**Background**

Beginners want to fly a camera at home and see its picture live on a phone. Toy and electronics shops ask us for a ready-to-fly camera quadcopter with propeller guards, for living rooms, halls and calm gardens. Buyers will hit furniture, land hard and change batteries often.

**Goals**

- Live 1280 x 720 video to a phone over 2.4 GHz Wi-Fi.
- 9 minutes of hovering on one charge, at no more than 13 W.
- Full thrust at least 1.5 times the craft's weight.
- The pilot can tell front from rear in the air, also in dim light.
- The battery can be changed, and the camera taken off, without tools.
- 50,000 craft a year.
- Factory cost of about 20 US dollars, battery included.

**Constraints**

- No more than 160 g ready to fly.
- No more than 400 x 400 mm in plan and 120 mm high with guards fitted, to suit the shelf carton.
- Apart from what the craft stands on, everything under the belly stays at least 15 mm off a flat floor.
- Touching a wall at 1 m/s must not bring a blade against its guard. Landing at 1 m/s must break nothing.
- Dry use at 5 to 35 °C, with household dust and normal damp.
- The supply is 3.7 V lithium. The battery lead ends in our range's keyed two-pin plug with 1 mm contacts, which fits the existing charger.

We have an assembly hall and a toolroom. Regional suppliers offer metal cutting and forming, sheet work, plastics, rubber, composites, printing, circuit boards, motors, cells and standard hardware.

The designer's answer:

## Thirteen watts decide the rotors

At the 160 g limit each rotor carries 0.160 × 9.81 / 4 = 0.39 N. The least power that this takes follows from the disc area, in air of 1.2 kg/m³.

| Drive | Ideal hover power, four rotors | Result |
|---|---|---|
| 65 mm propellers on the motor shafts | 11.0 W | Leaves 2 W for all losses and the camera: out |
| 136 mm propellers, brushless motors, no gears | 5.3 W | Leaves 7.7 W, but needs four three-phase controllers: out on cost |
| 136 mm propellers, small brushed motors, one gear stage | 5.3 W | Chosen: one transistor switches each motor |

The rotors stand 124.5 mm from the centre on diagonal arms, so neighbours are 176 mm apart and their tips clear each other by about 40 mm. Diagonal pairs turn the same way, which cancels the torque on the body.

I design for 128 g. Hovering then takes an estimated 4.2 mN m at 4,000 rpm per rotor. That is 1.76 W each and 7.0 W for four. Camera, lamps and logic take about 0.51 A, or 1.9 W. Motors and gears must therefore turn the remaining 11.1 W into 7.0 W, an efficiency of 63%. That is ambitious for motors this small.

## A cell that slides in from the front

Nine minutes at 13 W is 1.95 Wh. A 500 mAh cell holds 1.85 Wh and falls short. A 730 mAh pouch pack of 45 x 25 x 9 mm holds 2.70 Wh and weighs 19 g. At full power the craft draws up to 8.5 A. The pack's 25C rating allows 18 A and the plug 9 A.

The pack lies low in a box under the belly, with the flight board above it. A hinged door with a snap latch closes the box. The battery's socket parks above the cell on a 56 mm lead and draws out with it, so the plug is parted in the open.

## Two shells as the whole airframe

Tubular arms on a centre plate would need four tubes, their clamps and covers for the wires. Two moulded halves, joined by 14 screws from below, are frame, wire duct and cover in one. Lift is no strain on them: 0.52 N at full power, 84.5 mm out from the arm's root, is 44 N mm, or about 1 MPa in the upper shell alone, where ABS yields near 40. The walls are 0.9 mm for the sake of mass, and the closed section gives the stiffness.

## Keeping small gears in mesh

The motor is a bought 8.5 x 20 mm coreless type. An 11-tooth pinion drives a 66-tooth wheel, so the motor hovers at 24,000 rpm against its 36,000 rpm limit.

| At one rotor | Needed | Available |
|---|---|---|
| Hover torque | 4.2 mN m at 128 g | 4.5 mN m rated |
| Full-power torque | 1.67 × hover = 7 mN m | 7 mN m peak, 1.17 mN m at the motor before losses |
| Tooth force | 7 / 9.9 = 0.71 N | 2.2 mm face in acetal: 0.71 / (2.2 × 0.3 × 0.4) = 2.7 MPa at the root, of about 20 that it endures |

At 131 g hovering takes 4.3 mN m, only 4% under the rating on estimated loads, and full power has no margin. The larger drives must give both more margin.

With module 0.3 the centres are 0.3 × 77 / 2 = 11.55 mm. Motor and rotor shaft sit in one nylon carrier, so the shells' joint can't shift the mesh. Its seats are moulded 11.45 mm apart, because I expect the press fits to spread them by 0.1 mm.

Two bronze bushes, 14 mm apart between centres, hold the 2 mm shaft. Lift passes from the shaft's head through the wheel's hub and a washer into the lower bush. Ball bearings would run with less friction, but eight of them a craft work against the cost aim.

## Guards that weigh little

A full ring at 86 mm radius would be 540 mm long. A rail on three spokes needs about 157 mm and shields the outer side, where walls are met. The rail stands about 18 mm outside the blade tips and above their plane. The spokes pass about 8 mm below the blades. The gaps between them stay open, so this is a bumper and no finger guard. That won't do in a living room: bars above, below and around the blades must keep a child's fingers out. What they cost in mass and thrust has to be worked out.

## Camera, feet and lamps

The camera, its Wi-Fi board and antenna sit in a pod that slides onto rails under the battery box and clicks. Two skids hold the pod 23 mm off the floor. Green lamps under the front arms, red ones under the rear and orange front propellers show which way the craft points.

## Materials and tools for 50,000 craft

At this volume moulding wins for every plastic piece. One tool each serves all four carriers, wheels, adapters, guards and arm lenses, and one serves both skids. Of the moulded pieces only the propellers come in two hands.

| Pieces | Material | Process | What it asks of the shape |
|---|---|---|---|
| Shells, door, pod halves | ABS | Injection moulding | Even walls, draft, windows under hooks in place of slides |
| Lenses | PC | Injection moulding | Pegs for heat staking |
| Carrier | PA6, for motor heat | Injection moulding | Motor and upper bush seats cored from one half |
| Main gear, propeller adapter | Acetal | Injection moulding | Gates away from running faces |
| Propellers, guards, skids | PP, which bends before it breaks | Injection moulding | Grooves in the guards' thick spokes, a ring gate on the propellers' hubs |
| Pinion | Brass C360 | Turned and hobbed | Open tooth ends |
| Rotor shaft, hinge pin | 23MnB4 steel | Cold headed, hardened | Round profiles |
| Flight, socket and lamp boards | FR4 | Circuit board | Flat outline |

Motors, bushes, washers, cell, connectors, switch, camera, antennas, foam pads and 45 screws are bought.

## Wires, assembly and repair

Each arm carries a motor pair and a lamp pair, pressed into slotted ribs. The controller limits each motor to 2 A and cuts all four if one jams.

1. Build each drive as a unit: bushes, shaft with wheel and washer, adapter, then motor with pinion.
2. Stake the lenses into the lower shell and lay in the lamp strips.
3. Seat the drives, screw down the boards and plug in the leads.
4. Close the upper shell and fit battery, door and pod.
5. Fit skids, guards and, last, propellers.

Changing a motor means removing the propellers, all four guards and the upper shell: 4 + 12 + 14 = 30 screws. I accept that for an airframe of two pieces.

## Check against the brief

| Target | Verdict |
|---|---|
| 720-line live video | To be tested; the bought module is rated for it |
| 9 minutes' hover | To be tested, and at risk: 2.01 of 2.70 Wh at 131 g, 2.31 Wh at 146 g, 2.6 Wh at 160 g with today's drives |
| 13 W hovering | Missed: 13.4 W at 131 g, 15.4 W at 146 g; the 63% efficiency behind both is at risk and to be tested |
| Thrust 1.5 × weight | To be tested, and at risk: 1.63 at 131 g, 1.46 at 146 g, 1.34 at 160 g with today's drives |
| 160 g | To be tested, and at risk: 131 g planned, perhaps 146 g, and the new guards and larger drives come on top |
| 400 x 400 x 120 mm | Met by this model, about 362 x 362 x 105 mm; open again with larger propellers and new guards |
| 15 mm off the floor | Met: pod 23 mm, its lead about 20 mm |
| Front and rear told apart | Met: lamp and propeller colours |
| Battery and camera without tools | Met: latch, catch and hand-pulled plugs; the latch's life under frequent changes is open, and its bending strain has to be worked out |
| Charger plug, 3.7 V | Voltage met by one lithium cell; the plug is keyed, with two 1 mm contacts, but its fit in the charger isn't shown: it must be matched to your range's drawing |
| Wall at 1 m/s | Missed: a spoke of today's guards can reach a blade, and stiffer guards have to be worked out |
| Landing at 1 m/s | To be tested |
| 5 to 35 °C, dust and damp | To be tested |
| 50,000 a year | Not shown: moulded, headed and hobbed pieces suit it, but it takes 4 × 50,000 = 200,000 each of carriers, wheels and guards, so cavities and assembly hours have to be worked out |
| 20 dollars | Not costed; brushed motors, bushes and shared tools serve it, but parts, tools and assembly must be priced before release |

Mass is the main worry, as the drives' power grows with mass to the power 1.5. The floors under the gears add about 2.7 g to the 128 g that the drives are designed for. At 131 g hovering takes 11.1 × 1.035 + 1.9 = 13.4 W, which misses the limit. If the walls bring the craft to 146 g, the drives need 11.1 × 1.22 = 13.5 W, and hovering takes 15.4 W. Thrust falls to 1.46 times the weight, and the hover torque rises to 4.2 × 146 / 128 = 4.8 mN m, above the motor's rating of 4.5. Larger propellers, with motors and gearing to suit, must be worked out for the full mass, new guards included. At 160 g today's drives would take 11.1 × 1.40 = 15.5 W, or 17.4 W with the rest. To save that, the propellers would have to be 136 × 1.40 = 190 mm across, and two abreast leave only 20 mm of the 400 mm for guards and gaps. So the craft must stay lighter, or the 13 W becomes a question to the buyer.

Nylon grows with damp and warmth. Together with bush play that may open the gear centres by an estimated 0.08 mm. The contact ratio then falls from 1.5 to about 1.2, so the teeth stay in mesh. Gears that are open below would pick up hair, so the lower shell closes each gear well with a 0.9 mm floor, which has a cup for the shaft's head. The drives still lift out from above. A firm bump can still push a spoke into a blade, and then the current limit has to stop the motors. The new guards must be stiff enough to prevent that at 1 m/s.

The model that follows doesn't have these yet, and both hold up its release:

- finger-proof, stiffer guards
- larger propellers and their drives

design.py (build123d, millimetres) builds the pieces and their assembly, and ends with product, the parts list, where each made piece names the folder of its shop programs. Its other words: bodies: what moves as one, the first standing still; joins: how the copies of a body hold; joints: a tree, each at 0 in the pose drawn; after: joints that move first; holds_by: the pair that keeps a setting, or hand, or load; stops: copies that meet at the end of a range; couples: gears, screws, belts and cables; cables: drawn only; order: each copy with the way it comes from, and how far; show: about six seconds of the product at work; set: formed after fitting; comes_out: pulls right out; limbs: a latch, tab or flap that bends as part of its piece; yearly: how many are made in a year; spec: the ratings, loads, sizes and flows of such a product; drives: what moves each axis; balances: it walks, flies, swims or balances. Part 1 of 3:

FILE: design.py
"""The front faces -y. Heights are measured from the seam between the two shells; sizes along an arm from the craft's centre."""

import functools
import math
from bisect import bisect

from build123d import *


# ---- Airframe
SEAM = 63.5  # above the floor
ARM = 124.5  # centre to rotor axis
ARM_ANGLES = (315, 225, 135, 45)  # front left, front right, rear right, rear left
QUARTERS = ((1, -1), (-1, -1), (-1, 1), (1, 1))  # their signs of x and y
WALL = 0.9
DRAFT, FINE_DRAFT = 1.0, 0.6  # on walls; on ribs and in bores
LIP_H, LIP_STEP, LIP_IN = 0.8, 0.42, 1.12  # stepped joint of the shells
LIP_PLAY, LIP_LEAD = 0.15, 0.15  # a side at the lip's root, and so much more at its top
BODY_R, DOME_R, DOME_BASE, DOME_TOP = 40, 27.5, 10, 21.5
DOME_MID, SKIRT_MID, SKIRT_END = (16.3, 17.9), (33.6, 7.8), (38.3, 5.3)
SHOULDER, RIM_TOP = (39.25, 4.3), (39.7, 3)
BOWL_MID, BOWL_FOOT, BELLY = (36.3, -6), (24.5, -12.5), -11.2
TIP_R = 12.3
ARM_ROWS = [  # along, half width, then height and fullness above the seam, depth and fullness below it
    (20, 15.6, 11.9, 2.1, 14.5, 2.4),
    (38, 12.7, 11.2, 2.1, 13.6, 2.4),
    (50, 11.1, 10.6, 2.1, 13.2, 2.5),
    (61, 9.9, 10.0, 2.1, 12.6, 2.5),
    (66, 9.4, 9.7, 2.1, 11.0, 2.5),
    (72, 8.9, 9.3, 2.2, 7.2, 2.7),
    (80, 8.4, 8.7, 2.2, 6.3, 3.0),
    (90, 8.0, 8.0, 2.3, 6.2, 3.0),
    (99, 7.8, 7.3, 2.4, 6.2, 3.0),
    (106, 8.3, 5.9, 2.8, 6.4, 3.0),
    (112, 10.0, 4.8, 3.6, 6.5, 3.4),
    (118, 11.6, 4.6, 4.2, 6.5, 4.0),
    (ARM, TIP_R, 4.6, 4.4, 6.5, 4.4),
]
UPPER_LEAN, LOWER_LEAN = 3, 6  # the arms' flanks at the seam, degrees
DECK, DECK_R = 4.8, 9.6  # flat seat of the guard
COWL_R, COWL_TOP, COWL_OPEN = 6.5, 17.4, 2.2  # the cowl ends this far past the motor's axis
WELL_R, WELL_TOP_R, WELL_BOTTOM, PINION_WELL_R, PINION_HOLE_R = 11.5, 11.62, -11.6, 4.6, 3  # closed below, to keep hair out of the gears
HUB_WELL_R, HUB_WELL_BOTTOM = 4.2, -15.4  # a cup in the well's floor for the gear's hub and the shaft's head
VENT_W = 1.1
UPPER_VENTS = [((48.2 + 3.7 * k, 6.1 - 0.3 * k), (47.4 + 3.7 * k, 8.6 - 0.35 * k)) for k in range(4)]
LOWER_VENTS = [((62.6, 7.3), (62.3, 8.1)), ((65.9, 5.0), (65.2, 7.8)), ((69.0, 5.9), (68.5, 7.5)), ((72.2, 6.7), (72.0, 7.2))]
LIP_BREAK = (61, 73.3)  # the lip stops over the lower vents, whose cores draw out past it

# ---- Screws: 1.4 mm thread-forming, pan head
SCREW_D, PILOT_D, CLEAR_D = 1.4, 1.1, 1.6
HEAD_D, HEAD_ROOM = 2.7, 3.0
BOSS_D, WELL_BOSS_D = 3.4, 4.4
SHELL_SCREW_SEAT = -1.6
SPIGOT_H, SPIGOT_CONE, SPIGOT_PLAY = 0.55, 35, 0.15  # the upper bosses enter the lower ones
ARM_SCREWS = [(63, 0), (107, 5.1), (107, -5.1)]
BOSS_WEB = 4  # joins the lower shell's two outer bosses of each arm to its flanks
BODY_SCREWS = [(32, 0), (-32, 0)]
COMBS = [(ARM_SCREWS[0][0], 3.6), (98.5, 4.85)]  # tapered slots into which the leads are pressed
COMB_FLOOR, COMB_SLOT, LEAD_Z = -3, 1.4, -2.2

# ---- Battery box, door and cell
BOX_BOTTOM, BOX_W, BOX_FLARE = -20.5, 34, 30
BOX_FRONT, BOX_REAR = -30, 30.5
FLOOR = BOX_BOTTOM + WALL
NECK_W, MOUTH, CORNER_R, BOX_EDGE_R = 32.6, -38.5, 2.5, 1.2
NECK_PANEL_W, NECK_PANEL_END, NECK_PANEL_H = 23.5, -33.3, 0.12
HINGE_Y, HINGE_Z, KNUCKLE_R = -38.7, -21.1, 1.5
BOX_KNUCKLE_W, DOOR_KNUCKLE_X, DOOR_KNUCKLE_W = 4.6, 6.4, 5.6
HINGE_PIN_D, HINGE_PIN_L = 1, 2 * DOOR_KNUCKLE_X + DOOR_KNUCKLE_W
DOOR_RIM, DOOR_FRONT, DOOR_WALL, DOOR_OPEN = -38.9, -47.8, 1.1, 187
DOOR_ROWS = [(DOOR_FRONT, -1.2), (-42, -0.6), (DOOR_RIM, 2.1), (-36, 2.3)]  # y, top
DOOR_EAR_W, DOOR_EAR_END = 29, -37.8  # the top runs on over the neck's corners
DOOR_SLOT_PITCH, DOOR_SLOT_LOW, DOOR_SLOT_HIGH, DOOR_SHORT_SLOT = 3.65, -16.3, -6.2, -11.5
SCALLOP_W, SCALLOP_Y, SILL = 13, -41.2, -0.3
DIMPLE_D, DIMPLE_DEPTH, DOOR_DIMPLE_Z = 2, 0.15, -8.5
LATCH_W, LATCH_ROOT, LATCH_CATCH = 7, -39.9, -33
BARB, BARB_RAMP, LATCH_WAY, LATCH_BEND = 0.55, 42, 1.6, 6.5  # heights over the seam, and degrees
CATCH_LEAD, CATCH_RAMP = 1.7, 30  # the catch's lead-in reaches above the barb's arc about the hinge
CELL_W, CELL_L, CELL_H, CELL_FRONT = 25, 45, 9, -36.5  # 902543 pouch cell and 2 for its protection board
CELL_LUG_Y, CELL_LUG_L, CELL_LUG_IN, CELL_LUG_OUT = -6, 8, 10, 15.6
BAY_ROWS = [(MOUTH, 14.95), (-29, 14.85), (-19, 13.1), (-12, 13)]  # y, half width: a roofed funnel for the cell
BAY_END, BAY_RISE = BAY_ROWS[-1][0], 0.3  # its floor and ceiling close in by this, for draft
CELL_SEAT, CELL_STOP, CELL_OUT = FLOOR + BAY_RISE, CELL_FRONT + CELL_L, 50
CELL_TOP = CELL_SEAT + CELL_H + 0.7  # room for the pouch to swell
ROOF = CELL_TOP + BAY_RISE + WALL
CUSHION_W, CUSHION_H, CUSHION_T = 7, 7, 3  # foam on the door, either side of the cell's leads
CUSHIONS = [(side * 2 * DOOR_SLOT_PITCH, CELL_FRONT - CUSHION_T, CELL_SEAT + CELL_H / 2) for side in (1, -1)]
POWER_W, POWER_L, POWER_H, POWER_Y = 6.6, 8, 4.4, -36.5  # the battery's socket, parked in a holster on the roof
HOLSTER_PLAY, HOLSTER_GAP, POWER_OUT = 0.15, 4.8, 36  # it draws out with the cell on a 56 mm lead, to be unplugged in the open

# ---- Lamps
LENS_AT, LENS_L, LENS_W, LENS_SEAT = 87.5, 34, 10.6, -6.5
LENS_DEPTH, LENS_TILT, LENS_WALL = 3.6, 3, 1.0
LENS_PEG_X, TAIL_PEG_X, WINDOW_L, WINDOW_W = 13.5, 5.2, 22, 7.6
PEG_D, PEG_HOLE, STAKE_D, STAKE_H = 1.6, 1.8, 2.8, 0.8  # the lenses' pegs and their heat-staked heads
STRIP_L, STRIP_W, STRIP_T = 32.4, 5.4, 0.8
LED_PITCH, STRIP_PADS = 8, [(-4, 1.2), (-4, -1.2)]
STRIP_Z = LENS_SEAT + WALL + 0.6
TAIL_Y, TAIL_A, TAIL_B, TAIL_TOP = 35.3, 6.5, 2.8, -3
TAIL_PLAY, TAIL_DOME, TAIL_DOME_R = 0.15, (0, 31.5, -0.7), 9.3

# ---- Drive: one spur stage, 6 to 1
MODULE, PINION_TEETH, GEAR_TEETH = 0.3, 11, 66
SHIFT, BACKLASH = 0.3, 0.05  # the backlash comes off each wheel's teeth
CENTRES = MODULE * (PINION_TEETH + GEAR_TEETH) / 2
MOTOR_AT = ARM - CENTRES
SEAT_SPREAD = 0.1  # the carrier's seats move apart by this as motor and bushes are pressed in
MOULDED_CENTRES = CENTRES - SEAT_SPREAD
MOTOR_D, MOTOR_L, MOTOR_FACE = 8.5, 20, -6.2  # 8520 coreless motor; its leads turn over between its cap and the cowl
MOTOR_SHAFT_D, MOTOR_SHAFT_L, MOTOR_CAP = 1, 4, MOTOR_FACE + MOTOR_L
PINION_Z, PINION_L = MOTOR_FACE - MOTOR_SHAFT_L, 3.2  # pressed on until it is flush with the shaft's end
PINION_BORE, PINION_GRIP, PINION_LEAD_D = 0.99, 2, 1.1
GEAR_Z, GEAR_T, GEAR_RIM_R = -9.7, 2.2, 7.6
GEAR_WEB_R, GEAR_SPOKES, GEAR_SPOKE_W = 4.4, 6, 1.9
GEAR_HUB_D, GEAR_HUB_LOW, GEAR_HUB_TOP = 5, -13.3, -5.7
SHAFT_D, SHAFT_PLAY, SHAFT_TOP = 2, 0.03, 17.6
SHAFT_HEAD_D, SHAFT_HEAD_H = 3.2, 0.7
SHAFT_END_D, WASHER_T = 1.8, 0.3  # the knurled end passes through the bushes
BUSH_D, BUSH_L = 5, 2  # ISO 2795 bush
LOWER_BUSH, UPPER_BUSH = -5.3, 8.7
CARRIER_BOTTOM, CARRIER_PARTING, SLEEVE_TOP, SLEEVE_D = -5.1, 2, 7.9, 10.7
TOWER_D, TOWER_TOP, TOWER_CUP_D = 9.2, 14.2, 7.2
TUBE_D, RIB, SEAT_LAND = 7, 1.15, 2.4
TOE_X, TOE_T, SOCKET_TOP = -9, 0.8, -2.8  # the toe that the motor stops on, and the shell's socket round the sleeve
FOOT_ANGLES, FOOT_R, FOOT_SEAT, FOOT_TOP = (0, 90, -90), 11.45, -0.9, 0.6  # the carrier's feet in the well's rim
POST_R, POST_ANGLES, POST_LOW = 8.3, (0, 121, -121), -1.8  # the guard's screws go into these
POSTS = [(POST_R * math.cos(math.radians(a)), POST_R * math.sin(math.radians(a))) for a in POST_ANGLES]
ADAPTER_Z, ADAPTER_COLLAR_D, ADAPTER_D = 10.9, 6.2, 3.7  # its bore bottoms on the shaft, which leaves 0.3 of end play
ADAPTER_FLAT, ADAPTER_TOP = 1.45, 25
SEAT_PRESS, PRESS, KNURL_PRESS, LIGHT_PRESS = 0.14, 0.08, 0.04, 0.02  # interference in nylon, in ABS, of acetal on a knurl, and on plugs
HUB_BORE = SHAFT_D - SHAFT_PLAY - KNURL_PRESS
STEM_PLAY = 0.06  # the propeller's, a side

# ---- Propeller: the clockwise one, blade along +x
PROP_R, PROP_SEAT, PROP_HUB_D, PROP_HUB_TOP = 68, 14.5, 5.8, 28.3
PROP_EYE_D, PROP_SCREW_Z, PROP_SCREW_SEAT = 2, 19.2, 2.6
PROP_LAND_D, PROP_TOP = 3.6, 29.3  # a flat round the eye, on which the ring gate is trimmed
PROP_PLAN = [(10, -6.8), (65.5, -6.1), (PROP_R + 0.5, 8.9), (14.5, 13), (4.5, 6.2)]
PROP_ROWS = [  # along, leading and trailing y, their heights, camber, thickness
    (0, -8, 8, 27.6, 27.6, 0.8, 1.7),
    (6, -7.5, 10.5, 28.2, 24.2, 1.1, 1.5),
    (14, -7.3, 13.8, 28.4, 21.2, 1.3, 1.15),
    (40, -7, 12, 28.7, 22.5, 1.0, 1.0),
    (PROP_R + 2, -6.6, 9.8, 29, 24.2, 0.7, 0.92),
]
PROP_EDGE = 0.4  # the section thins to this land at both edges
PROP_ANGLES = (41, 133.5, 224, 312)

# ---- Guard: three spokes and a rail about one centre, inboard of the rotor
GUARD_CENTRE, RAIL_R, RAIL_Z = -18, 105.5, 40
RAIL_HALF, SPOKE_ANGLE = 39.5, 31
SPOKE_PATH = [(16, 6.5), (94.5, 15.5), (RAIL_R - 2.6, RAIL_Z), (RAIL_R, RAIL_Z)]  # from that centre, height
SPOKE_KNEE_R, SPOKE_TOP_R = 14, 2.2
GROOVES, GROOVE_W, GROOVE_FLOOR = [(30, 52.5), (54.5, 81)], 1.1, 0.55  # along each spoke's underside
GUARD_HUB_R, GUARD_HUB_TOP, GUARD_SCREW_SEAT, GUARD_CUP_TOP = 10.2, 7.4, 7.0, 9.1
GUARD_EYE_D, GUARD_EYE_R, GUARD_EYE_ANGLE = 1.3, 7.5, 65

# ---- Skid: half a loop, from its pad down to the middle of the bar
SKID_X, PAD_SINK, PAD_T, PAD_W = 44, 1.2, 1.5, 10
PAD_FROM, PAD_TO, PAD_OFF = 36.3, 57, 0.3
SKID_SCREWS = (41.5, 51.5)
SKID_ROWS = [  # inner edge x, y, z; outer edge x, y, z; thickness
    (30, 22.5, BELLY - 0.05, 41.6, 37.6, BELLY - 0.05, 3.0),
    (30.8, 23.4, -14.5, 41.8, 38.2, -14.5, 3.0),
    (34.5, 27.5, -18.5, 42.3, 39, -18.5, 3.2),
    (38.3, 31.5, -25.5, 43.2, 39.8, -25.5, 3.6),
    (41, 33.3, -33.5, 44, 40.2, -33.5, 3.9),
    (43.2, 34, -45.5, 44.3, 40.3, -45.5, 4.1),
    (SKID_X, 34, -54.5, SKID_X, 39.9, -54.5, 4.2),
    (SKID_X, 33.3, -57.5, SKID_X, 38, -60.5, 4.2),
    (SKID_X, 31, -58.7, SKID_X, 32, -62.7, 4.2),
    (SKID_X, 22, -58.9, SKID_X, 22, -62.7, 4.2),
    (SKID_X, 0, -58.9, SKID_X, 0, -62.7, 4.2),
]
FOOT_Y, FOOT_L, FOOT_W = 27.3, 8.5, 3.4

# ---- Camera pod: built along x, nose toward -x, heights from its own seam
POD_SEAM, POD_WALL = -33.5, 1.0
POD_ROWS = [  # along, half width, height, depth
    (-27, 3.6, 3.0, 2.9),
    (-25, 6.3, 4.5, 4.1),
    (-22, 8.8, 5.8, 5.2),
    (-15, 12.3, 7.8, 6.5),
    (-5, 14.4, 9.5, 7.0),
    (7, 15.2, 10, 7.0),
    (11, 15.2, 10, 6.9),
    (21, 14.3, 9.6, 6.3),
    (27, 12, 8.2, 5.3),
    (30.5, 8.6, 5.6, 3.9),
    (32, 5.4, 3.0, 2.4),
]
POD_FULL, POD_VENTS, POD_VENT_L, POD_VENT_W = 2.3, [5.7 + 4.5 * k for k in range(4)], 12, 1.5
POD_SCREWS, POD_SCREW_SEAT, POD_BOSS_D = [(-5, -7.5), (23.5, 4.5), (3, 26.6)], 1.6, 5.1
POD_SLIT_X, POD_SLIT_Y, POD_SLIT_L = -14.5, 7.3, 3.6
POD_PILOT = -3.95
CAMERA_SOCKET_AT, CAMERA_BOARD_T, BARREL_D = (24.4, -6.2), 1, 4
HEAD_FRONT, HEAD_BACK, HEAD_W = -22, -18.5, 6.4
ANTENNA_Y, ANTENNA_D, ANTENNA_FROM = 19.3, 4.8, -11
ANTENNA_TO, ANTENNA_TIP, COAX_X = 26.5, 38, -14.2
FRAME_RIBS, FRAME_OUT, FRAME_H, FRAME_DEPTH = [(-7.8, 2.4), (4.3, 3.0), (15.3, 2.4)], 25.2, 8.4, 4.8
FRAME_BAR, FRAME_BLEND = 1.8, 1.4
RAIL_FROM, RAIL_TO, RAIL_IN = -3, 14, 5.5  # the pod's slide under the box
RAIL_SLOT, RAIL_LOW, RAIL_LEAD = 7.9, -23.3, 1.2
SPRUE_D, SPRUE_Y = 3, RAIL_TO + 1.7  # the lower shell is fed through the rails' end stop
CATCH_Y, CATCH_LOW, TAB_W, TAB_ROOT = -16.5, -22.7, 7.4, -4  # the pod's catch
TAB_TIP, TAB_TOP, TAB_T = -19, -23.3, 1.05
TAB_BARB, TAB_RAMP, HOOK_T = 0.75, 35, 1.6

# ---- Boards and plugs
BOARD_W, BOARD_L, BOARD_T = 36, 37, 0.8
SOCKET_TAIL = 3.4  # the JST PH's pins, from the board's top
BOARD_Z = CELL_TOP + WALL + 1 + SOCKET_TAIL - BOARD_T  # they end 1 above the cell's lugs
TAIL_TONGUE_W, TAIL_TONGUE_END, POWER_PITCH, POWER_PADS_Y = 5, 30.8, 2.6, -16.6
BOARD_POSTS = [(15 * sx, 15.5 * sy) for sx, sy in QUARTERS]
BOARD_SCREWS, BOARD_PEGS = BOARD_POSTS[::2], BOARD_POSTS[1::2]
MOTOR_SOCKET, LAMP_SOCKET, LINK_SOCKET, AERIAL_PAD = (15.2, 8.4), (8.6, 16), (-15.6, 0), (16.3, 0)
PANEL_X, PANEL_W, PANEL_L = -25.9, 6.6, 39
PANEL_T, PANEL_Z, PANEL_SCREW_Y = 1, -7, 17
PANEL_SOCKETS_Y, SWITCH_Y, SWITCH_TRAVEL, PANEL_WINDOW = (-9.8, -3.2), 8.2, 2, (4.1, 25.6)
PANEL_PADS = [(x, y) for y in (1, 3) for x in (-1.2, 1.2)]
PITCH, MOTOR_PITCH = 1.25, 2
LAMP_BODY, CAMERA_BODY, LINK_BODY = ((3.2, 3 + PITCH * (pins - 1), 4.2, 5.7) for pins in (2, 3, 4))  # PicoBlade
MOTOR_BODY = (4.5, 5.9, 6, 8)  # JST PH: the socket's width, length and height, and the height with its plug
# The way from a socket's pin 1, which is its plus, to its other pins: degrees from +x on its board
MOTOR_TURNS, LAMP_TURN, LINK_TURN, PANEL_TURN = [90 * sy for _, sy in QUARTERS], 0, 90, -90

UP = (Align.CENTER, Align.CENTER, Align.MIN)
DOWN = (Align.CENTER, Align.CENTER, Align.MAX)


def tan(degrees):
    return math.tan(math.radians(degrees))


def turned(point, degrees):
    """A point of an arm, (along, across, ...), in the craft's frame."""
    c, s = math.cos(math.radians(degrees)), math.sin(math.radians(degrees))
    return (point[0] * c - point[1] * s, point[0] * s + point[1] * c, *point[2:])


def between(rows, at):
    """The row at that place, on curves that pass through the given rows and never overshoot them."""
    k = min(max(bisect([r[0] for r in rows], at) - 1, 0), len(rows) - 2)
    rates = [[(v - u) / (b[0] - a[0]) for u, v in zip(a, b)] for a, b in zip(rows, rows[1:])]
    slopes = [rates[0], *([2 * p * q / (p + q) if p * q > 0 else 0 for p, q in zip(a, b)] for a, b in zip(rates, rates[1:])), rates[-1]]
    h = rows[k + 1][0] - rows[k][0]
    t = (at - rows[k][0]) / h
    return [(1 + 2 * t) * (1 - t) ** 2 * a + t * (1 - t) ** 2 * h * p + t * t * (3 - 2 * t) * b + t * t * (t - 1) * h * q
            for a, b, p, q in zip(rows[k], rows[k + 1], slopes[k], slopes[k + 1])]


def inside(rows, at, column, inset):
    """A size of the rows, less a wall that is measured square to the surface."""
    return min(between(rows, at + inset * math.cos(t))[column] - inset * math.sin(t) for t in steps(0, math.pi, 60))


def steps(start, end, count):
    return [start + (end - start) * k / count for k in range(count + 1)]


def arch(x, half, high, full, lean):
    """The section across x of a half shell, closed along the seam. full: 2 is an ellipse, 4 nearly square."""
    fine = []
    for t in steps(0, math.pi, 400):
        rise = round(math.sin(t), 9) ** (2 / full)
        fine.append(Vector(x, (half - tan(lean) * abs(high) * rise) * math.copysign(abs(math.cos(t)) ** (2 / full), math.cos(t)),
                           high * rise))
    run = [0]
    for a, b in zip(fine, fine[1:]):
        run.append(run[-1] + (b - a).length)
    spots = [(bisect(run, s) - 1, s) for s in steps(0, run[-1], 12)[1:-1]]
    points = [fine[0], *(fine[i] + (fine[i + 1] - fine[i]) * ((s - run[i]) / (run[i + 1] - run[i])) for i, s in spots), fine[-1]]
    ways = [Vector(0, -tan(lean), way * math.copysign(1, high)).normalized() * (run[-1] / 12) for way in (1, -1)]
    return Wire([Edge.make_spline(points, ways, parameters=list(range(13)), scale=False), Edge.make_line(points[-1], points[0])])


def post(d, z0, z1, at=(0, 0), draft=DRAFT):
    """A round boss or pin of diameter d at z0, which narrows toward z1; a negative draft widens it."""
    plane = Plane((*at, z0), z_dir=(0, 0, 1 if z1 > z0 else -1))
    if not draft:
        return Solid.make_cylinder(d / 2, abs(z1 - z0), plane)
    return Solid.make_cone(d / 2, d / 2 - abs(z1 - z0) * tan(draft), abs(z1 - z0), plane)


def block(x0, x1, y0, y1, z0, z1, draft=0):
    """A rib or pocket of these sizes at z0, which narrows toward z1; a negative draft widens it."""
    (x0, x1), (y0, y1), less = sorted((x0, x1)), sorted((y0, y1)), abs(z1 - z0) * tan(draft)
    if not draft:
        return Solid.make_box(x1 - x0, y1 - y0, abs(z1 - z0), Plane((x0, y0, min(z0, z1))))
    rings = [Wire.make_polygon([(x0 + e, y0 + e, z), (x1 - e, y0 + e, z), (x1 - e, y1 - e, z), (x0 + e, y1 - e, z)])
             for z, e in ((z0, 0), (z1, less))]
    return Solid.make_loft(rings, ruled=True)


def prism(plane, corners, depth):
    """A polygon on that plane, drawn out along its normal."""
    return Solid.extrude(Face(Wire.make_polygon([plane.from_local_coords(c) for c in corners])), plane.z_dir * depth)


def rod(d, start, end):
    return Solid.make_cylinder(d / 2, (Vector(end) - Vector(start)).length, Plane(start, z_dir=Vector(end) - Vector(start)))


def on_arms(*solids):
    return [Rot(0, 0, angle) * solid for angle in ARM_ANGLES for solid in solids]


def arm_body(side, inset):
    """One arm of the upper (1) or lower (-1) shell, with its round tip."""
    column, lean = (2, UPPER_LEAN) if side > 0 else (4, LOWER_LEAN)
    rings = [arch(u, inside(ARM_ROWS, u, 1, inset), side * inside(ARM_ROWS, u, column, inset), between(ARM_ROWS, u)[column + 1], lean)
             for u in steps(ARM_ROWS[0][0], ARM, 34)]
    end = Face(rings[-1]).split(Plane.XZ.offset(3), keep=Keep.TOP)
    middle = post(8, 0, side * (ARM_ROWS[-1][column] - inset + 0.1), (ARM, 0), 0)  # the shaft's opening takes it away
    return Solid.make_loft(rings).fuse(Solid.revolve(end, 180, Axis((ARM, 0, 0), (0, 0, 1))), middle)


@functools.cache
def seam_outline(inset):
    """The airframe's plan at the seam, drawn in by inset."""
    flank = [(u, inside(ARM_ROWS, u, 1, inset)) for u in steps(ARM_ROWS[0][0], ARM, 34)]
    with BuildSketch() as arm:
        with BuildLine():
            Spline(flank)
            ThreePointArc(flank[-1], (ARM + flank[-1][1], 0), (ARM, -flank[-1][1]))
            Spline([(u, -v) for u, v in flank])
            Line(flank[0], (flank[0][0], -flank[0][1]))
        make_face()
    with BuildSketch() as plan:
        Circle(BODY_R - inset)
        add(on_arms(arm.sketch))
    return plan.sketch


def lip(outer, inner):
    """The band of the shells' stepped joint, which stops at the battery's mouth."""
    with BuildSketch() as band:
        add(seam_outline(outer))
        add(seam_outline(inner), mode=Mode.SUBTRACT)
        with Locations((0, -BODY_R)):
            Rectangle(NECK_W + 0.6, 14, mode=Mode.SUBTRACT)
    return band.sketch


def seam_plug(*levels):
    """The airframe's plan lofted through levels of (inset, z)."""
    return Solid.make_loft([Pos(0, 0, z) * seam_outline(inset).face().outer_wire() for inset, z in levels], ruled=True)


def vent_slots(rows):
    with BuildSketch() as slots:
        for (u0, v0), (u1, v1) in rows:
            for side in (1, -1):
                with Locations(((u0 + u1) / 2, side * (v0 + v1) / 2)):
                    SlotCenterToCenter(math.hypot(u1 - u0, v1 - v0), VENT_W, rotation=side * math.degrees(math.atan2(v1 - v0, u1 - u0)))
    return slots.sketch


def stadium(length, width, at, z0, z1, draft=DRAFT):
    """A pad or pocket with round ends, along x, which narrows from z0 toward z1."""
    with BuildPart() as pad:
        with BuildSketch(Plane((*at, z0), x_dir=(1, 0, 0), z_dir=(0, 0, 1 if z1 > z0 else -1))):
            SlotOverall(length, width)
        extrude(amount=abs(z1 - z0), taper=draft)
    return pad.part


def hub_body(edges, inset):
    """The round middle of a shell: its half profile, closed across the seam, drawn in by inset and revolved."""
    with BuildPart() as hub:
        with BuildSketch(Plane.XZ):
            with BuildLine():
                for edge in edges:
                    ThreePointArc(*edge) if len(edge) == 3 else Line(*edge)
                mirror(about=Plane.YZ)
            make_face()
            if inset:
                offset(amount=-inset, kind=Kind.INTERSECTION)
            split(bisect_by=Plane.YZ)
        revolve(axis=Axis.Z)
    return hub.part


def dome(inset):
    """The upper shell's round middle, which runs on below the seam."""
    below = (2 * BODY_R - RIM_TOP[0], -RIM_TOP[1])
    profile = [((0, DOME_TOP), DOME_MID, (DOME_R, DOME_BASE)), ((DOME_R, DOME_BASE), SKIRT_MID, SKIRT_END), (SKIRT_END, SHOULDER, RIM_TOP),
               (RIM_TOP, below), (below, (0, below[1]))]
    return hub_body(profile, inset)


@functools.cache
def upper_body(inset):
    """The upper shell's skin (inset 0), or the room inside it."""
    with BuildPart() as cowl:
        add(post(2 * (COWL_R - inset), 2, COWL_TOP - inset, (MOTOR_AT, 0), 1.2))
        if inset < WALL:
            fillet(cowl.edges().sort_by(Axis.Z)[-1], 0.9 - inset)
        split(bisect_by=Plane((MOTOR_AT + COWL_OPEN, 0, DECK), z_dir=(-1, 0, -tan(3))))
    with BuildPart() as arm:
        add(arm_body(1, inset))
        add(cowl.part)
        if not inset:
            add(post(2 * DECK_R, DECK, 3.4, (ARM, 0), -DRAFT) & block(ARM - 7.4, ARM + 12, -12, 12, 0, 6))
            add(rod(3.2, (98, 0, 5.5), (MOTOR_AT - COWL_R + 0.9, 0, 5.5)))  # ridge over the motor leads
    with BuildPart() as body:
        add(dome(inset))
        split(bisect_by=Plane.XY)
        add(on_arms(arm.part))
    return body.part


def upper_boss(at, top):
    """A screw boss of the upper shell, whose conical end centres it in the lower one."""
    return post(BOSS_D, 0, top, at, -FINE_DRAFT) + post(BOSS_D, 0, -SPIGOT_H, at, SPIGOT_CONE)


def make_upper_shell():
    with BuildPart() as arm_posts:
        for u, v in ARM_SCREWS:
            add(upper_boss((u, v), 12))
        for x, y in POSTS:
            add(post(BOSS_D, CARRIER_PARTING, 6, (ARM + x, y), 0))
        for side in (1, -1):  # keep the LED strip on the lens's staked heads
            add(post(1.6, STRIP_Z + STRIP_T + 0.15, 12, (LENS_AT + side * (LENS_PEG_X - 2.6), 0), -FINE_DRAFT))
        add(arm_body(1, WALL / 2).fuse(block(55, ARM + 12, -8, 8, -8, 0)), mode=Mode.INTERSECT)
        add(post(1.6, MOTOR_CAP + 0.15, COWL_TOP - WALL / 2, (MOTOR_AT + 0.3, 0), -DRAFT))  # keeps the motor down in its sleeve
    with BuildPart() as body_posts:
        add([upper_boss(at, DOME_BASE) for at in BODY_SCREWS])
        add(dome(WALL / 2), mode=Mode.INTERSECT)
    with BuildPart() as arm_holes:
        extrude(vent_slots(UPPER_VENTS), amount=DOME_BASE + 2)
        with BuildSketch(Plane.XY.offset(1)):  # keyhole for the carrier
            with Locations((MOTOR_AT, 0)):
                Circle(SLEEVE_D / 2 + 0.15)
            with Locations((ARM, 0)):
                Circle(TOWER_D / 2 + 0.2)
                Rectangle(CENTRES, 6, align=(Align.MAX, Align.CENTER))
        extrude(amount=DECK)
        add(post(DIMPLE_D, COWL_TOP - DIMPLE_DEPTH, COWL_TOP + 1, (MOTOR_AT - 2.8, 0), 0))
        for x, y in POSTS:
            add(post(CLEAR_D, 1, DECK + 1, (ARM + x, y), 0))
        for (u, v), depth in zip(ARM_SCREWS, (5, 3.95, 3.95)):
            add(post(PILOT_D, -SPIGOT_H, depth, (u, v), 0))
    with BuildPart() as shell:
        add(upper_body(0))
        add(upper_body(WALL), mode=Mode.SUBTRACT)
        extrude(lip(LIP_STEP, WALL + 0.6), amount=LIP_H + 0.1, dir=(0, 0, 1), mode=Mode.SUBTRACT)
        add([*on_arms(*arm_posts.solids()), *body_posts.solids()])
        add(on_arms(*arm_holes.solids()) + [post(PILOT_D, -SPIGOT_H, 5, at, 0) for at in BODY_SCREWS], mode=Mode.SUBTRACT)
        # The latch's way under the rim, and the rib that it catches, with two lead-in ramps in front and a gusset behind
        add(block(-LATCH_W / 2 - 0.4, LATCH_W / 2 + 0.4, -BODY_R - 1, -BODY_R + 2, 0, LATCH_WAY), mode=Mode.SUBTRACT)
        on_ramp = lambda z: (LATCH_CATCH - 0.1 - z / tan(CATCH_RAMP), z)
        with BuildSketch(Plane.YZ):
            Polygon(on_ramp(0), (LATCH_CATCH, 7.6), (LATCH_CATCH - 1.2, 7.1), on_ramp(0.55), align=None)
        extrude(amount=LATCH_W / 2, both=True)
        with BuildSketch(Plane.YZ.offset(LATCH_W / 3), Plane.YZ.offset(-LATCH_W / 3)):
            Polygon(on_ramp(0.3), (LATCH_CATCH - 0.6, 7.3), (on_ramp(CATCH_LEAD)[0] - 0.1, 6.1), on_ramp(CATCH_LEAD), align=None)
        extrude(amount=WALL / 2, both=True)
        with BuildSketch(Plane.YZ):
            Polygon((LATCH_CATCH - 0.5, 1.3), (LATCH_CATCH + 4, 9), (LATCH_CATCH - 0.5, 7.3), align=None)
        extrude(amount=WALL / 2, both=True)
        add(post(4.6, DOME_TOP - 0.6, DOME_TOP - 1.2, draft=40))  # pad under the gate
        add(post(DIMPLE_D, DOME_TOP - DIMPLE_DEPTH, DOME_TOP + 1, draft=0), mode=Mode.SUBTRACT)  # dimple for the gate's scar
    return shell.part


def battery_box(inset):
    """The flared box under the belly, and its neck out to the mouth."""
    with BuildPart() as box:
        for z in (BOX_BOTTOM + inset, -1):
            rise = z - BOX_BOTTOM
            with BuildSketch(Plane.XY.offset(z)):
                with Locations((0, (BOX_FRONT + BOX_REAR) / 2)):
                    RectangleRounded(BOX_W + 2 * (rise * tan(BOX_FLARE) - inset * math.hypot(1, tan(BOX_FLARE))),
                                     BOX_REAR - BOX_FRONT + 2 * (rise * tan(4) - inset), CORNER_R - inset)
        loft(ruled=True)
        fillet(box.edges().group_by(Axis.Z)[0], BOX_EDGE_R - inset)
        with BuildSketch(Plane.XZ.offset(-BOX_FRONT - 3)) as neck:
            half = NECK_W / 2 - inset
            Polygon((-half + 0.35, BOX_BOTTOM + inset), (half - 0.35, BOX_BOTTOM + inset), (half, 0), (-half, 0), align=None)
            fillet(neck.vertices().group_by(Axis.Y)[0], CORNER_R - inset)
        extrude(amount=15)
    return box.part


@functools.cache
def lower_body(inset):
    """The lower shell's skin (inset 0), or the room inside it."""
    profile = [((0, BOWL_FOOT[1]), BOWL_FOOT), (BOWL_FOOT, BOWL_MID, (BODY_R, 0)), ((BODY_R, 0), (BODY_R + 1.5, 4)),
               ((BODY_R + 1.5, 4), (0, 4))]
    with BuildPart() as arm:
        add(arm_body(-1, inset))
        add(stadium(LENS_L - 2 * inset - 0.1, LENS_W - 2 * inset - 0.1, (LENS_AT, 0), LENS_SEAT + inset, -2.5, -4))
    wells = [post(2 * (WELL_TOP_R - inset), -1.5, WELL_BOTTOM + inset, (ARM, 0)),
             post(2 * (HUB_WELL_R - inset), -9, HUB_WELL_BOTTOM + inset, (ARM, 0))]
    if inset < WALL:
        wells.append(post(2 * (PINION_WELL_R - inset), WELL_BOTTOM + inset, -3, (MOTOR_AT, 0), -8))
    with BuildPart() as body:
        add(hub_body(profile, inset))
        split(bisect_by=Plane.XY, keep=Keep.BOTTOM)
        add(on_arms(arm.part))
        add(block(-30.2 + inset, -15, -20, 20, BELLY - 1, -3, -10))  # flat round the sockets
        split(bisect_by=Plane.XY.offset(BELLY + inset))
        add(on_arms(*wells))  # they reach below the belly
        add(battery_box(inset))
        with Locations((0, MOUTH, BOX_BOTTOM)):
            Box(NECK_W + 1, 10, 50, align=(Align.CENTER, Align.MAX, Align.CENTER), mode=Mode.SUBTRACT)
    return body.part


def skid_pads(grow, z0, z1):
    """The outlines of the four skid pads, each a little toward its side of the craft."""
    middle = (PAD_FROM + PAD_TO) / 2
    return [Rot(0, 0, a) * stadium(PAD_TO - PAD_FROM + 2 * grow, PAD_W + 2 * grow, (middle, pad_side(a) * PAD_OFF), z0, z1, 0)
            for a in ARM_ANGLES]


def pad_side(angle):
    return 1 if angle in (315, 135) else -1


def tail_oval(grow, z0, z1, draft=0):
    """The tail lens's outline, which narrows downward by draft."""
    with BuildPart() as plug:
        for z in (z0, z1):
            more = grow - (TAIL_TOP - z) * tan(draft)
            with BuildSketch(Plane.XY.offset(z)):
                with Locations((0, TAIL_Y)):
                    Ellipse(TAIL_A + more, TAIL_B + more)
        loft(ruled=True)
    return plug.part


def tail_slot():
    """The gap in the tail lens's pocket through which the status lamp shines."""
    return block(-2, 2, TAIL_TONGUE_END, TAIL_Y - TAIL_B + 0.9, BOARD_Z, 0, -DRAFT)


LENS_PEGS, TAIL_PEGS = ([(side * x, y) for side in (1, -1)] for x, y in ((LENS_PEG_X, 0), (TAIL_PEG_X, TAIL_Y)))
SHELL_SCREWS = [turned(at, a) for a in ARM_ANGLES for at in ARM_SCREWS] + BODY_SCREWS
PAD_SCREWS = [turned((u, pad_side(a) * PAD_OFF), a) for a in ARM_ANGLES for u in SKID_SCREWS]
PANEL_SCREWS = [(PANEL_X, side * PANEL_SCREW_Y) for side in (1, -1)]


def bay_tunnel():
    """The cell's way in under the roof, which a slide forms from the mouth."""
    with BuildPart() as tunnel:
        for y, half in BAY_ROWS:
            more = BAY_RISE * (BAY_END - y) / (BAY_END - MOUTH)
            with BuildSketch(Plane.XZ.offset(-y)):
                with Locations((0, (CELL_SEAT + CELL_TOP) / 2)):
                    RectangleRounded(2 * half, CELL_TOP - CELL_SEAT + 2 * more, 1.5)
        loft(ruled=True)
    return tunnel.part


def bay_walls():
    """The tunnel's sides and roof, before it is cored."""
    with BuildPart() as walls:
        for z in (BOX_BOTTOM, ROOF):
            more = (ROOF - z) * tan(FINE_DRAFT)
            flank = [(half + WALL + more, y) for y, half in BAY_ROWS]
            with BuildSketch(Plane.XY.offset(z)):
                Polygon(*flank, *((-x, y) for x, y in flank[::-1]), align=None)
        loft(ruled=True)
    return walls.part


def holster_room():
    """The pocket of the battery's socket, with its flared mouth."""
    with BuildPart() as room:
        for y, more in ((MOUTH, 0.5), (POWER_Y, 0.1), (POWER_Y + POWER_L, 0)):
            with BuildSketch(Plane.XZ.offset(-y)):
                with Locations((0, ROOF)):
                    Rectangle(POWER_W + 2 * (HOLSTER_PLAY + more), POWER_H + HOLSTER_PLAY + more, align=(Align.CENTER, Align.MIN))
        loft(ruled=True)
    return room.part

def make_lower_shell():
    pad_floor = BELLY + PAD_SINK
    with BuildPart() as arm_posts:
        add([post(STAKE_D + 1.6, STRIP_Z, -12, (LENS_AT + x, y), -DRAFT) for x, y in LENS_PEGS])
        # The carrier's sleeve stands in a socket, and its feet in three forks on the gear well's rim
        add(post(SLEEVE_D + 2, SOCKET_TOP, -12, (MOTOR_AT, 0), -DRAFT) - post(2 * WELL_R - WALL, -13, 0, (ARM, 0), 0))
        add([Pos(ARM, 0) * Rot(0, 0, angle) * block(WELL_R - WALL + 0.15, TIP_R, -1.9, 1.9, 0, -4.5, -FINE_DRAFT) for angle in FOOT_ANGLES])
        for (u, v), outer in zip(COMBS, (5.5, TIP_R)):
            add([block(u - WALL / 2, u + WALL / 2, side * (v - 1.85), side * outer, 0, -12, -FINE_DRAFT) for side in (1, -1)])
        add(stadium(LENS_W + 8, LENS_W + 1.6, (LENS_AT - LENS_L / 2 + LENS_W / 2 + 3.2, 0), LENS_SEAT + WALL + 0.1, -12, 0))  # backs the lens's recess
    with BuildPart() as posts:
        add(on_arms(*arm_posts.solids()))
        add([post(WELL_BOSS_D, 0, -13, at, -DRAFT) for at in SHELL_SCREWS])
        add(on_arms(*(block(u - BOSS_WEB / 2, u + BOSS_WEB / 2, v, math.copysign(TIP_R, v), 0, -12, -FINE_DRAFT) for u, v in ARM_SCREWS[1:])))
        add(skid_pads(WALL, BELLY - 1, pad_floor + WALL))
        add([post(BOSS_D, pad_floor + 4.5, BELLY, at, -DRAFT) for at in PAD_SCREWS])
        add([post(BOSS_D, PANEL_Z, -12, at, -DRAFT) for at in PANEL_SCREWS])
        add(tail_oval(WALL + 0.1, -12, TAIL_TOP + WALL, -DRAFT))
        for x, y in BOARD_POSTS:  # they also guide the cell
            add(post(BOSS_D, BOARD_Z, BOX_BOTTOM, (x, y), -DRAFT))
            add(block(x, math.copysign(24, x), y - 0.4, y + 0.4, BELLY, BOX_BOTTOM, -FINE_DRAFT))
        for side in (1, -1):
            add(block(side * (CELL_LUG_OUT + 0.1), side * (CELL_LUG_OUT + 1), CELL_LUG_Y - CELL_LUG_L / 2, CELL_LUG_Y + CELL_LUG_L / 2,
                      CELL_TOP + WALL, BOX_BOTTOM, -FINE_DRAFT))
            add(block(side * (CELL_LUG_OUT + 0.5), side * 24, CELL_LUG_Y - 0.4, CELL_LUG_Y + 0.4, BELLY, BOX_BOTTOM, -FINE_DRAFT))
        add([post(CLEAR_D - 0.3, BOARD_Z, BOARD_Z + 1.4, at, 4) for at in BOARD_PEGS])
        add(block(-5, 5, CELL_STOP, CELL_STOP + WALL, FLOOR + 5, BOX_BOTTOM, -FINE_DRAFT))  # the cell's stop, and its gussets
        add([block(x - 0.4, x + 0.4, CELL_STOP + 0.4, CELL_STOP + 5, FLOOR + 4, BOX_BOTTOM, -FINE_DRAFT) for x in (3, -3)])
        add([block(x - 1, x + 1, BAY_END, CELL_STOP + 0.4, CELL_SEAT, BOX_BOTTOM) for x in (3, -3)])  # runners under the cell
        add(bay_walls())
        half = POWER_W / 2 + HOLSTER_PLAY + WALL + 0.1
        add(block(-half, half, MOUTH, POWER_Y + POWER_L + WALL, ROOF + POWER_H + HOLSTER_PLAY + WALL + 0.1, CELL_TOP, -FINE_DRAFT))
        add(lower_body(WALL / 2), mode=Mode.INTERSECT)
    with BuildPart() as rim:  # the lip, on a ledge that runs out into the wall
        add(seam_plug((LIP_STEP + LIP_PLAY, 0), (LIP_STEP + LIP_PLAY + LIP_LEAD, LIP_H)))
        add(on_arms(block(*LIP_BREAK, -TIP_R, TIP_R, -1, LIP_H + 1, -DRAFT)), mode=Mode.SUBTRACT)
        add(seam_plug((LIP_IN + 0.05, -2.35), (LIP_STEP + LIP_PLAY, 0)))
        add([seam_plug((LIP_IN + 0.02, -3), (LIP_IN - 0.02, 1)), block(-NECK_W / 2 - 0.3, NECK_W / 2 + 0.3, -BODY_R - 1, -BODY_R + 8, -4, 2)],
            mode=Mode.SUBTRACT)
    with BuildPart() as arm_holes:
        extrude(vent_slots(LOWER_VENTS).moved(Pos(0, 0, -13)), amount=14, taper=-DRAFT)
        add([stadium(WINDOW_L, WINDOW_W, (LENS_AT, 0), -8, -4, 0), stadium(LENS_L + 0.3, LENS_W + 0.3, (LENS_AT, 0), LENS_SEAT, -12, 0)])
        add(post(2 * PINION_HOLE_R, WELL_BOTTOM + WALL, -4, (MOTOR_AT, 0), -DRAFT))
        add([post(SLEEVE_D + 0.05, CARRIER_BOTTOM, SOCKET_TOP + 0.1, (MOTOR_AT, 0), -5),
             post(MOTOR_D + 0.4, MOTOR_FACE - 0.3, CARRIER_BOTTOM, (MOTOR_AT, 0), -DRAFT)])
        add([Pos(ARM, 0) * Rot(0, 0, angle) * block(TOWER_D, FOOT_R + 0.15, -RIB / 2 - 0.1, RIB / 2 + 0.1, FOOT_SEAT, LIP_H + 0.1, -7)
             for angle in FOOT_ANGLES])
        add([block(u - 1, u + 1, side * v - COMB_SLOT / 2, side * v + COMB_SLOT / 2, COMB_FLOOR, 0.1, -5) for u, v in COMBS for side in (1, -1)])
        add([post(PEG_HOLE, -8, -4, (LENS_AT + x, y), 0) for x, y in LENS_PEGS])
    with BuildPart() as shell:
        add(lower_body(0))
        add(lower_body(WALL), mode=Mode.SUBTRACT)
        add(posts.part)
        add(rim.part)
        add([bay_tunnel(), holster_room(), block(-HOLSTER_GAP / 2, HOLSTER_GAP / 2, MOUTH - 1, POWER_Y + POWER_L + 2, ROOF, 0, -DRAFT)],
            mode=Mode.SUBTRACT)
        add(block(-NECK_PANEL_W / 2, NECK_PANEL_W / 2, MOUTH, NECK_PANEL_END, BOX_BOTTOM + 0.3, BOX_BOTTOM - NECK_PANEL_H))
        # Hinge knuckle, and a low pad on which the door lies when it is folded right back
        add(block(-4, 4, BOX_FRONT - 2, BOX_FRONT - 0.5, BOX_BOTTOM + 0.3, BOX_BOTTOM - 0.5))
        add(rod(2 * KNUCKLE_R, (-BOX_KNUCKLE_W / 2, HINGE_Y, HINGE_Z), (BOX_KNUCKLE_W / 2, HINGE_Y, HINGE_Z)))
        add(block(-BOX_KNUCKLE_W / 2, BOX_KNUCKLE_W / 2, HINGE_Y, HINGE_Y + KNUCKLE_R, BOX_BOTTOM + 0.3, HINGE_Z))
        # Rails, end stop and catch for the pod; lugs over the cell
        for side in (1, -1):
            outer, flare = RAIL_SLOT + 1.1, RAIL_FROM - RAIL_LEAD
            wall = [(RAIL_SLOT, RAIL_FROM), (outer - 0.5, flare), (outer, flare), (outer, RAIL_TO), (RAIL_SLOT, RAIL_TO)]
            ledge = [(RAIL_IN, RAIL_FROM + 2 * RAIL_LEAD), (RAIL_IN + RAIL_LEAD, RAIL_FROM), (RAIL_SLOT, RAIL_FROM), (RAIL_SLOT, RAIL_TO),
                     (RAIL_IN, RAIL_TO)]
            for plan, high in ((wall, BOX_BOTTOM + 0.3 - RAIL_LOW), (ledge, 1)):
                add(prism(Plane.XY.offset(RAIL_LOW), [(side * x, y) for x, y in plan], high))
            add(block(side * CELL_LUG_IN, side * (CELL_LUG_OUT + 0.5), CELL_LUG_Y - CELL_LUG_L / 2 + 0.3, CELL_LUG_Y + CELL_LUG_L / 2 - 0.3,
                      CELL_TOP, CELL_TOP + WALL))
        add(block(-RAIL_SLOT - 1.1, RAIL_SLOT + 1.1, RAIL_TO, RAIL_TO + 1.4, BOX_BOTTOM + 0.3, RAIL_LOW))
        add(post(SPRUE_D, RAIL_LOW, BOX_BOTTOM + 0.3, (0, SPRUE_Y), -DRAFT))
        add(block(-TAB_W / 2, TAB_W / 2, CATCH_Y - 1.2, CATCH_Y, BOX_BOTTOM + 0.3, CATCH_LOW))
        add([*on_arms(*arm_holes.solids()), *skid_pads(0.1, BELLY - 1, pad_floor), *rail_windows(), *lug_windows()], mode=Mode.SUBTRACT)
        add([*(post(HEAD_ROOM, SHELL_SCREW_SEAT, -13, at, -FINE_DRAFT) for at in SHELL_SCREWS),
             *(post(BOSS_D + 2 * SPIGOT_PLAY, 0, -SPIGOT_H, at, SPIGOT_CONE) for at in SHELL_SCREWS),
             *(post(PILOT_D, pad_floor, pad_floor + 5, at, 0) for at in PAD_SCREWS),
             *(post(PILOT_D, BOARD_Z, BOARD_Z - 4, at, 0) for at in BOARD_SCREWS),
             *(post(PILOT_D, PANEL_Z, PANEL_Z - 3.55, at, 0) for at in PANEL_SCREWS),
             tail_oval(0, -13, TAIL_TOP, -DRAFT),
             block(PANEL_X - PANEL_WINDOW[0] / 2, PANEL_X + PANEL_WINDOW[0] / 2, -PANEL_WINDOW[1] / 2, PANEL_WINDOW[1] / 2, BELLY - 0.5,
                   PANEL_Z),
             *knuckle_notches(),
             rod(HINGE_PIN_D - 0.01, (-3, HINGE_Y, HINGE_Z), (3, HINGE_Y, HINGE_Z))], mode=Mode.SUBTRACT)
        add([*(post(CLEAR_D, SHELL_SCREW_SEAT, 0.5, at, 0) for at in SHELL_SCREWS), tail_slot(),
             *(post(PEG_HOLE, TAIL_TOP, -1, at, 0) for at in TAIL_PEGS)], mode=Mode.SUBTRACT)
    return shell.part


def knuckle_notches():
    """Room in the neck's floor for the door's knuckles."""
    return [block(side * (DOOR_KNUCKLE_X - DOOR_KNUCKLE_W / 2 - 0.2), side * (HINGE_PIN_L / 2 + 0.2), MOUTH - 1, HINGE_Y + KNUCKLE_R + 0.3,
                  BOX_BOTTOM - NECK_PANEL_H, FLOOR + 1) for side in (1, -1)]


def rail_windows():
    """Openings in the floor through which the core forms the tops of the pod's rails, and their lead-ins."""
    corners = [(RAIL_FROM, RAIL_LOW + 0.5), (RAIL_FROM + RAIL_LEAD, RAIL_LOW + 1), (RAIL_TO, RAIL_LOW + 1), (RAIL_TO, FLOOR + 0.5),
               (RAIL_FROM, FLOOR + 0.5)]
    return [prism(Plane.YZ.offset(x), corners, RAIL_SLOT - RAIL_IN) for x in (RAIL_IN, -RAIL_SLOT)]


def lug_windows():
    """Openings in the floor through which the cavity forms the undersides of the cell's lugs."""
    return [block(side * (CELL_LUG_IN - 0.1), side * (CELL_LUG_OUT + 0.15), CELL_LUG_Y - CELL_LUG_L / 2 + 0.2,
                  CELL_LUG_Y + CELL_LUG_L / 2 - 0.2, CELL_TOP, BOX_BOTTOM - 0.5, -FINE_DRAFT) for side in (1, -1)]


def door_body(inset):
    with BuildPart() as cap:
        for k, (y, top) in enumerate(DOOR_ROWS):
            y += inset * (k == 0)
            less = inset + (DOOR_RIM - y) * tan(2)
            low, high = BOX_BOTTOM + less, top - inset * 1.1
            with BuildSketch(Plane.XZ.offset(-y)):
                with Locations((0, (low + high) / 2)):
                    RectangleRounded(NECK_W - 2 * less, high - low, CORNER_R - inset)
        loft(ruled=True)
        fillet(cap.faces().sort_by(Axis.Y)[0].edges(), 1.7 - inset)
    return cap.part


def behind_door():
    """The room that the neck and the round body take behind the door's rim."""
    ears = block(-DOOR_EAR_W / 2, DOOR_EAR_W / 2, DOOR_RIM, DOOR_EAR_END, 0.1, 30)
    return block(-40, 40, DOOR_RIM, 0, -40, 30) - ears + post(2 * BODY_R + 0.4, -3, 30, draft=0)


def make_battery_door():
    with BuildPart() as door:
        add(door_body(0))
        add(door_body(DOOR_WALL), mode=Mode.SUBTRACT)
        for y, top in ((SCALLOP_Y, SILL), (DOOR_ROWS[1][0], SILL - DOOR_WALL / 2)):
            add(block(-SCALLOP_W / 2 - 1.5, SCALLOP_W / 2 + 1.5, y, DOOR_RIM, SILL - DOOR_WALL, top))
        add([behind_door(), block(-SCALLOP_W / 2, SCALLOP_W / 2, SCALLOP_Y - 1, -30, SILL, 5, -55)], mode=Mode.SUBTRACT)
        # Latch: a tongue that snaps behind a rib of the upper shell; its ramp lets go at a firm pull
        with BuildSketch(Plane.YZ):
            low, rise, crest = SILL - DOOR_WALL, 0.15, LATCH_CATCH + BARB / tan(BARB_RAMP)
            Polygon((SCALLOP_Y, low), (LATCH_ROOT, low), (crest + 2.2, low + rise), (crest + 2.2, SILL - 0.3), (crest + 0.25, BARB),
                    (crest, BARB), (LATCH_CATCH + (SILL + rise) / tan(BARB_RAMP), SILL + rise), (LATCH_ROOT, SILL), (SCALLOP_Y, SILL),
                    align=None)
        extrude(amount=LATCH_W / 2, both=True)
        # Two ribs behind each of the cell's cushions
        for x, y, z in CUSHIONS:
            for rib in (x - DOOR_SLOT_PITCH / 2, x + DOOR_SLOT_PITCH / 2):
                add(Rot(-90, 0, 0) * block(rib - 0.6, rib + 0.6, -z - CUSHION_H / 2, -z + CUSHION_H / 2, DOOR_FRONT + 0.5, y, FINE_DRAFT))
        # Vent slots
        with BuildSketch(Plane.XZ.offset(-DOOR_FRONT - DOOR_WALL - 0.5)):
            for k in range(-3, 4):
                high = DOOR_SLOT_HIGH if k else DOOR_SHORT_SLOT
                with Locations((k * DOOR_SLOT_PITCH, (DOOR_SLOT_LOW + high) / 2)):
                    SlotOverall(high - DOOR_SLOT_LOW + 1, 1.05, rotation=90)
        extrude(amount=2, mode=Mode.SUBTRACT)
        add(rod(DIMPLE_D, (0, DOOR_FRONT, DOOR_DIMPLE_Z), (0, DOOR_FRONT + DIMPLE_DEPTH, DOOR_DIMPLE_Z)), mode=Mode.SUBTRACT)
        # Hinge
        add(block(-BOX_KNUCKLE_W / 2 - 0.2, BOX_KNUCKLE_W / 2 + 0.2, HINGE_Y - KNUCKLE_R - 0.2, MOUTH, BOX_BOTTOM - 1, FLOOR + 1),
            mode=Mode.SUBTRACT)
        for side in (1, -1):
            x0, x1 = (side * (DOOR_KNUCKLE_X + end * DOOR_KNUCKLE_W / 2) for end in (-1, 1))
            add(rod(2 * KNUCKLE_R, (x0, HINGE_Y, HINGE_Z), (x1, HINGE_Y, HINGE_Z)))
            add(block(x0, x1, HINGE_Y - KNUCKLE_R, DOOR_RIM, HINGE_Z, BOX_BOTTOM + 0.4))
        add(rod(HINGE_PIN_D + 0.15, (-10, HINGE_Y, HINGE_Z), (10, HINGE_Y, HINGE_Z)), mode=Mode.SUBTRACT)
    return door.part


PIN_R = HINGE_PIN_D / 2
PIN_PROFILE = [(0, 0), (PIN_R - 0.15, 0), (PIN_R, 0.3), (PIN_R, HINGE_PIN_L - 0.3), (PIN_R - 0.15, HINGE_PIN_L), (0, HINGE_PIN_L)]


def make_hinge_pin():
    with BuildPart() as pin:  # flush with the door's knuckles, and knurled in the box's
        with BuildSketch(Plane.XZ):
            Polygon(*PIN_PROFILE, align=None)
        revolve(axis=Axis.Z)
    return pin.part


def lens_body(inset):
    with BuildPart() as blister:
        add(stadium(LENS_L - 2 * inset, LENS_W - 2 * inset, (0, 0), 0, -7, 6))
        split(bisect_by=Plane((0, 0, inset - LENS_DEPTH), z_dir=(-tan(LENS_TILT), 0, 1)))
        fillet(blister.faces().filter_by(GeomType.PLANE).sort_by(SortBy.AREA)[-2].edges(), 2.6 - inset)
    return blister.part


def peg_ends(pegs, z, staked):
    """The pegs above their holes: staked to heads, or as moulded with the same volume."""
    return [post(STAKE_D, z, z + STAKE_H, at, 0) if staked else post(PEG_D, z, z + STAKE_H * (STAKE_D / PEG_D) ** 2, at, 0) for at in pegs]


def make_arm_lens(staked=True):
    with BuildPart() as lens:
        add(lens_body(0))
        add(lens_body(LENS_WALL), mode=Mode.SUBTRACT)
        add([post(PEG_D, x * tan(LENS_TILT) - LENS_DEPTH + 0.7, STRIP_Z - LENS_SEAT, (x, y), 0) for x, y in LENS_PEGS])
        add(peg_ends(LENS_PEGS, STRIP_Z - LENS_SEAT, staked))
    return lens.part


def tail_body(inset):
    with BuildPart() as blister:
        add(tail_oval(-TAIL_PLAY - inset, -12, TAIL_TOP, DRAFT))
        with Locations(TAIL_DOME):
            Sphere(TAIL_DOME_R - inset, mode=Mode.INTERSECT)
    return blister.part


def make_tail_lens(staked=True):
    with BuildPart() as lens:
        add(tail_body(0))
        add(tail_body(LENS_WALL + 0.2), mode=Mode.SUBTRACT)
        for at in TAIL_PEGS:
            add(post(PEG_D, -12, TAIL_TOP, at, 0) & tail_body(0.2))
            add(post(PEG_D, TAIL_TOP, TAIL_TOP + WALL, at, 0))
        add(peg_ends(TAIL_PEGS, TAIL_TOP + WALL, staked))
    return lens.part


def over_feet():
    """The room over the ends of the carrier's feet, which slope down under the upper shell's rim."""
    corners = [(POST_R + BOSS_D / 2 + 0.2, CARRIER_PARTING), (FOOT_R, FOOT_TOP), (FOOT_R + 2, FOOT_TOP), (FOOT_R + 2, CARRIER_PARTING)]
    return [Rot(0, 0, angle) * prism(Plane.XZ.offset(-2), corners, 4) for angle in FOOT_ANGLES]


def motor_seat():
    """The motor's bore: tight all round at its foot, and on three straight lands from there to its mouth."""
    lands = [Rot(0, 0, angle) * block((MOTOR_D - SEAT_PRESS) / 2 + 0.02, MOTOR_D, -SEAT_LAND / 2, SEAT_LAND / 2, MOTOR_FACE, SLEEVE_TOP)
             for angle in (0, 120, -120)]
    return Pos(-MOULDED_CENTRES, 0) * (post(MOTOR_D - SEAT_PRESS, MOTOR_FACE, SLEEVE_TOP, draft=-FINE_DRAFT) - lands)
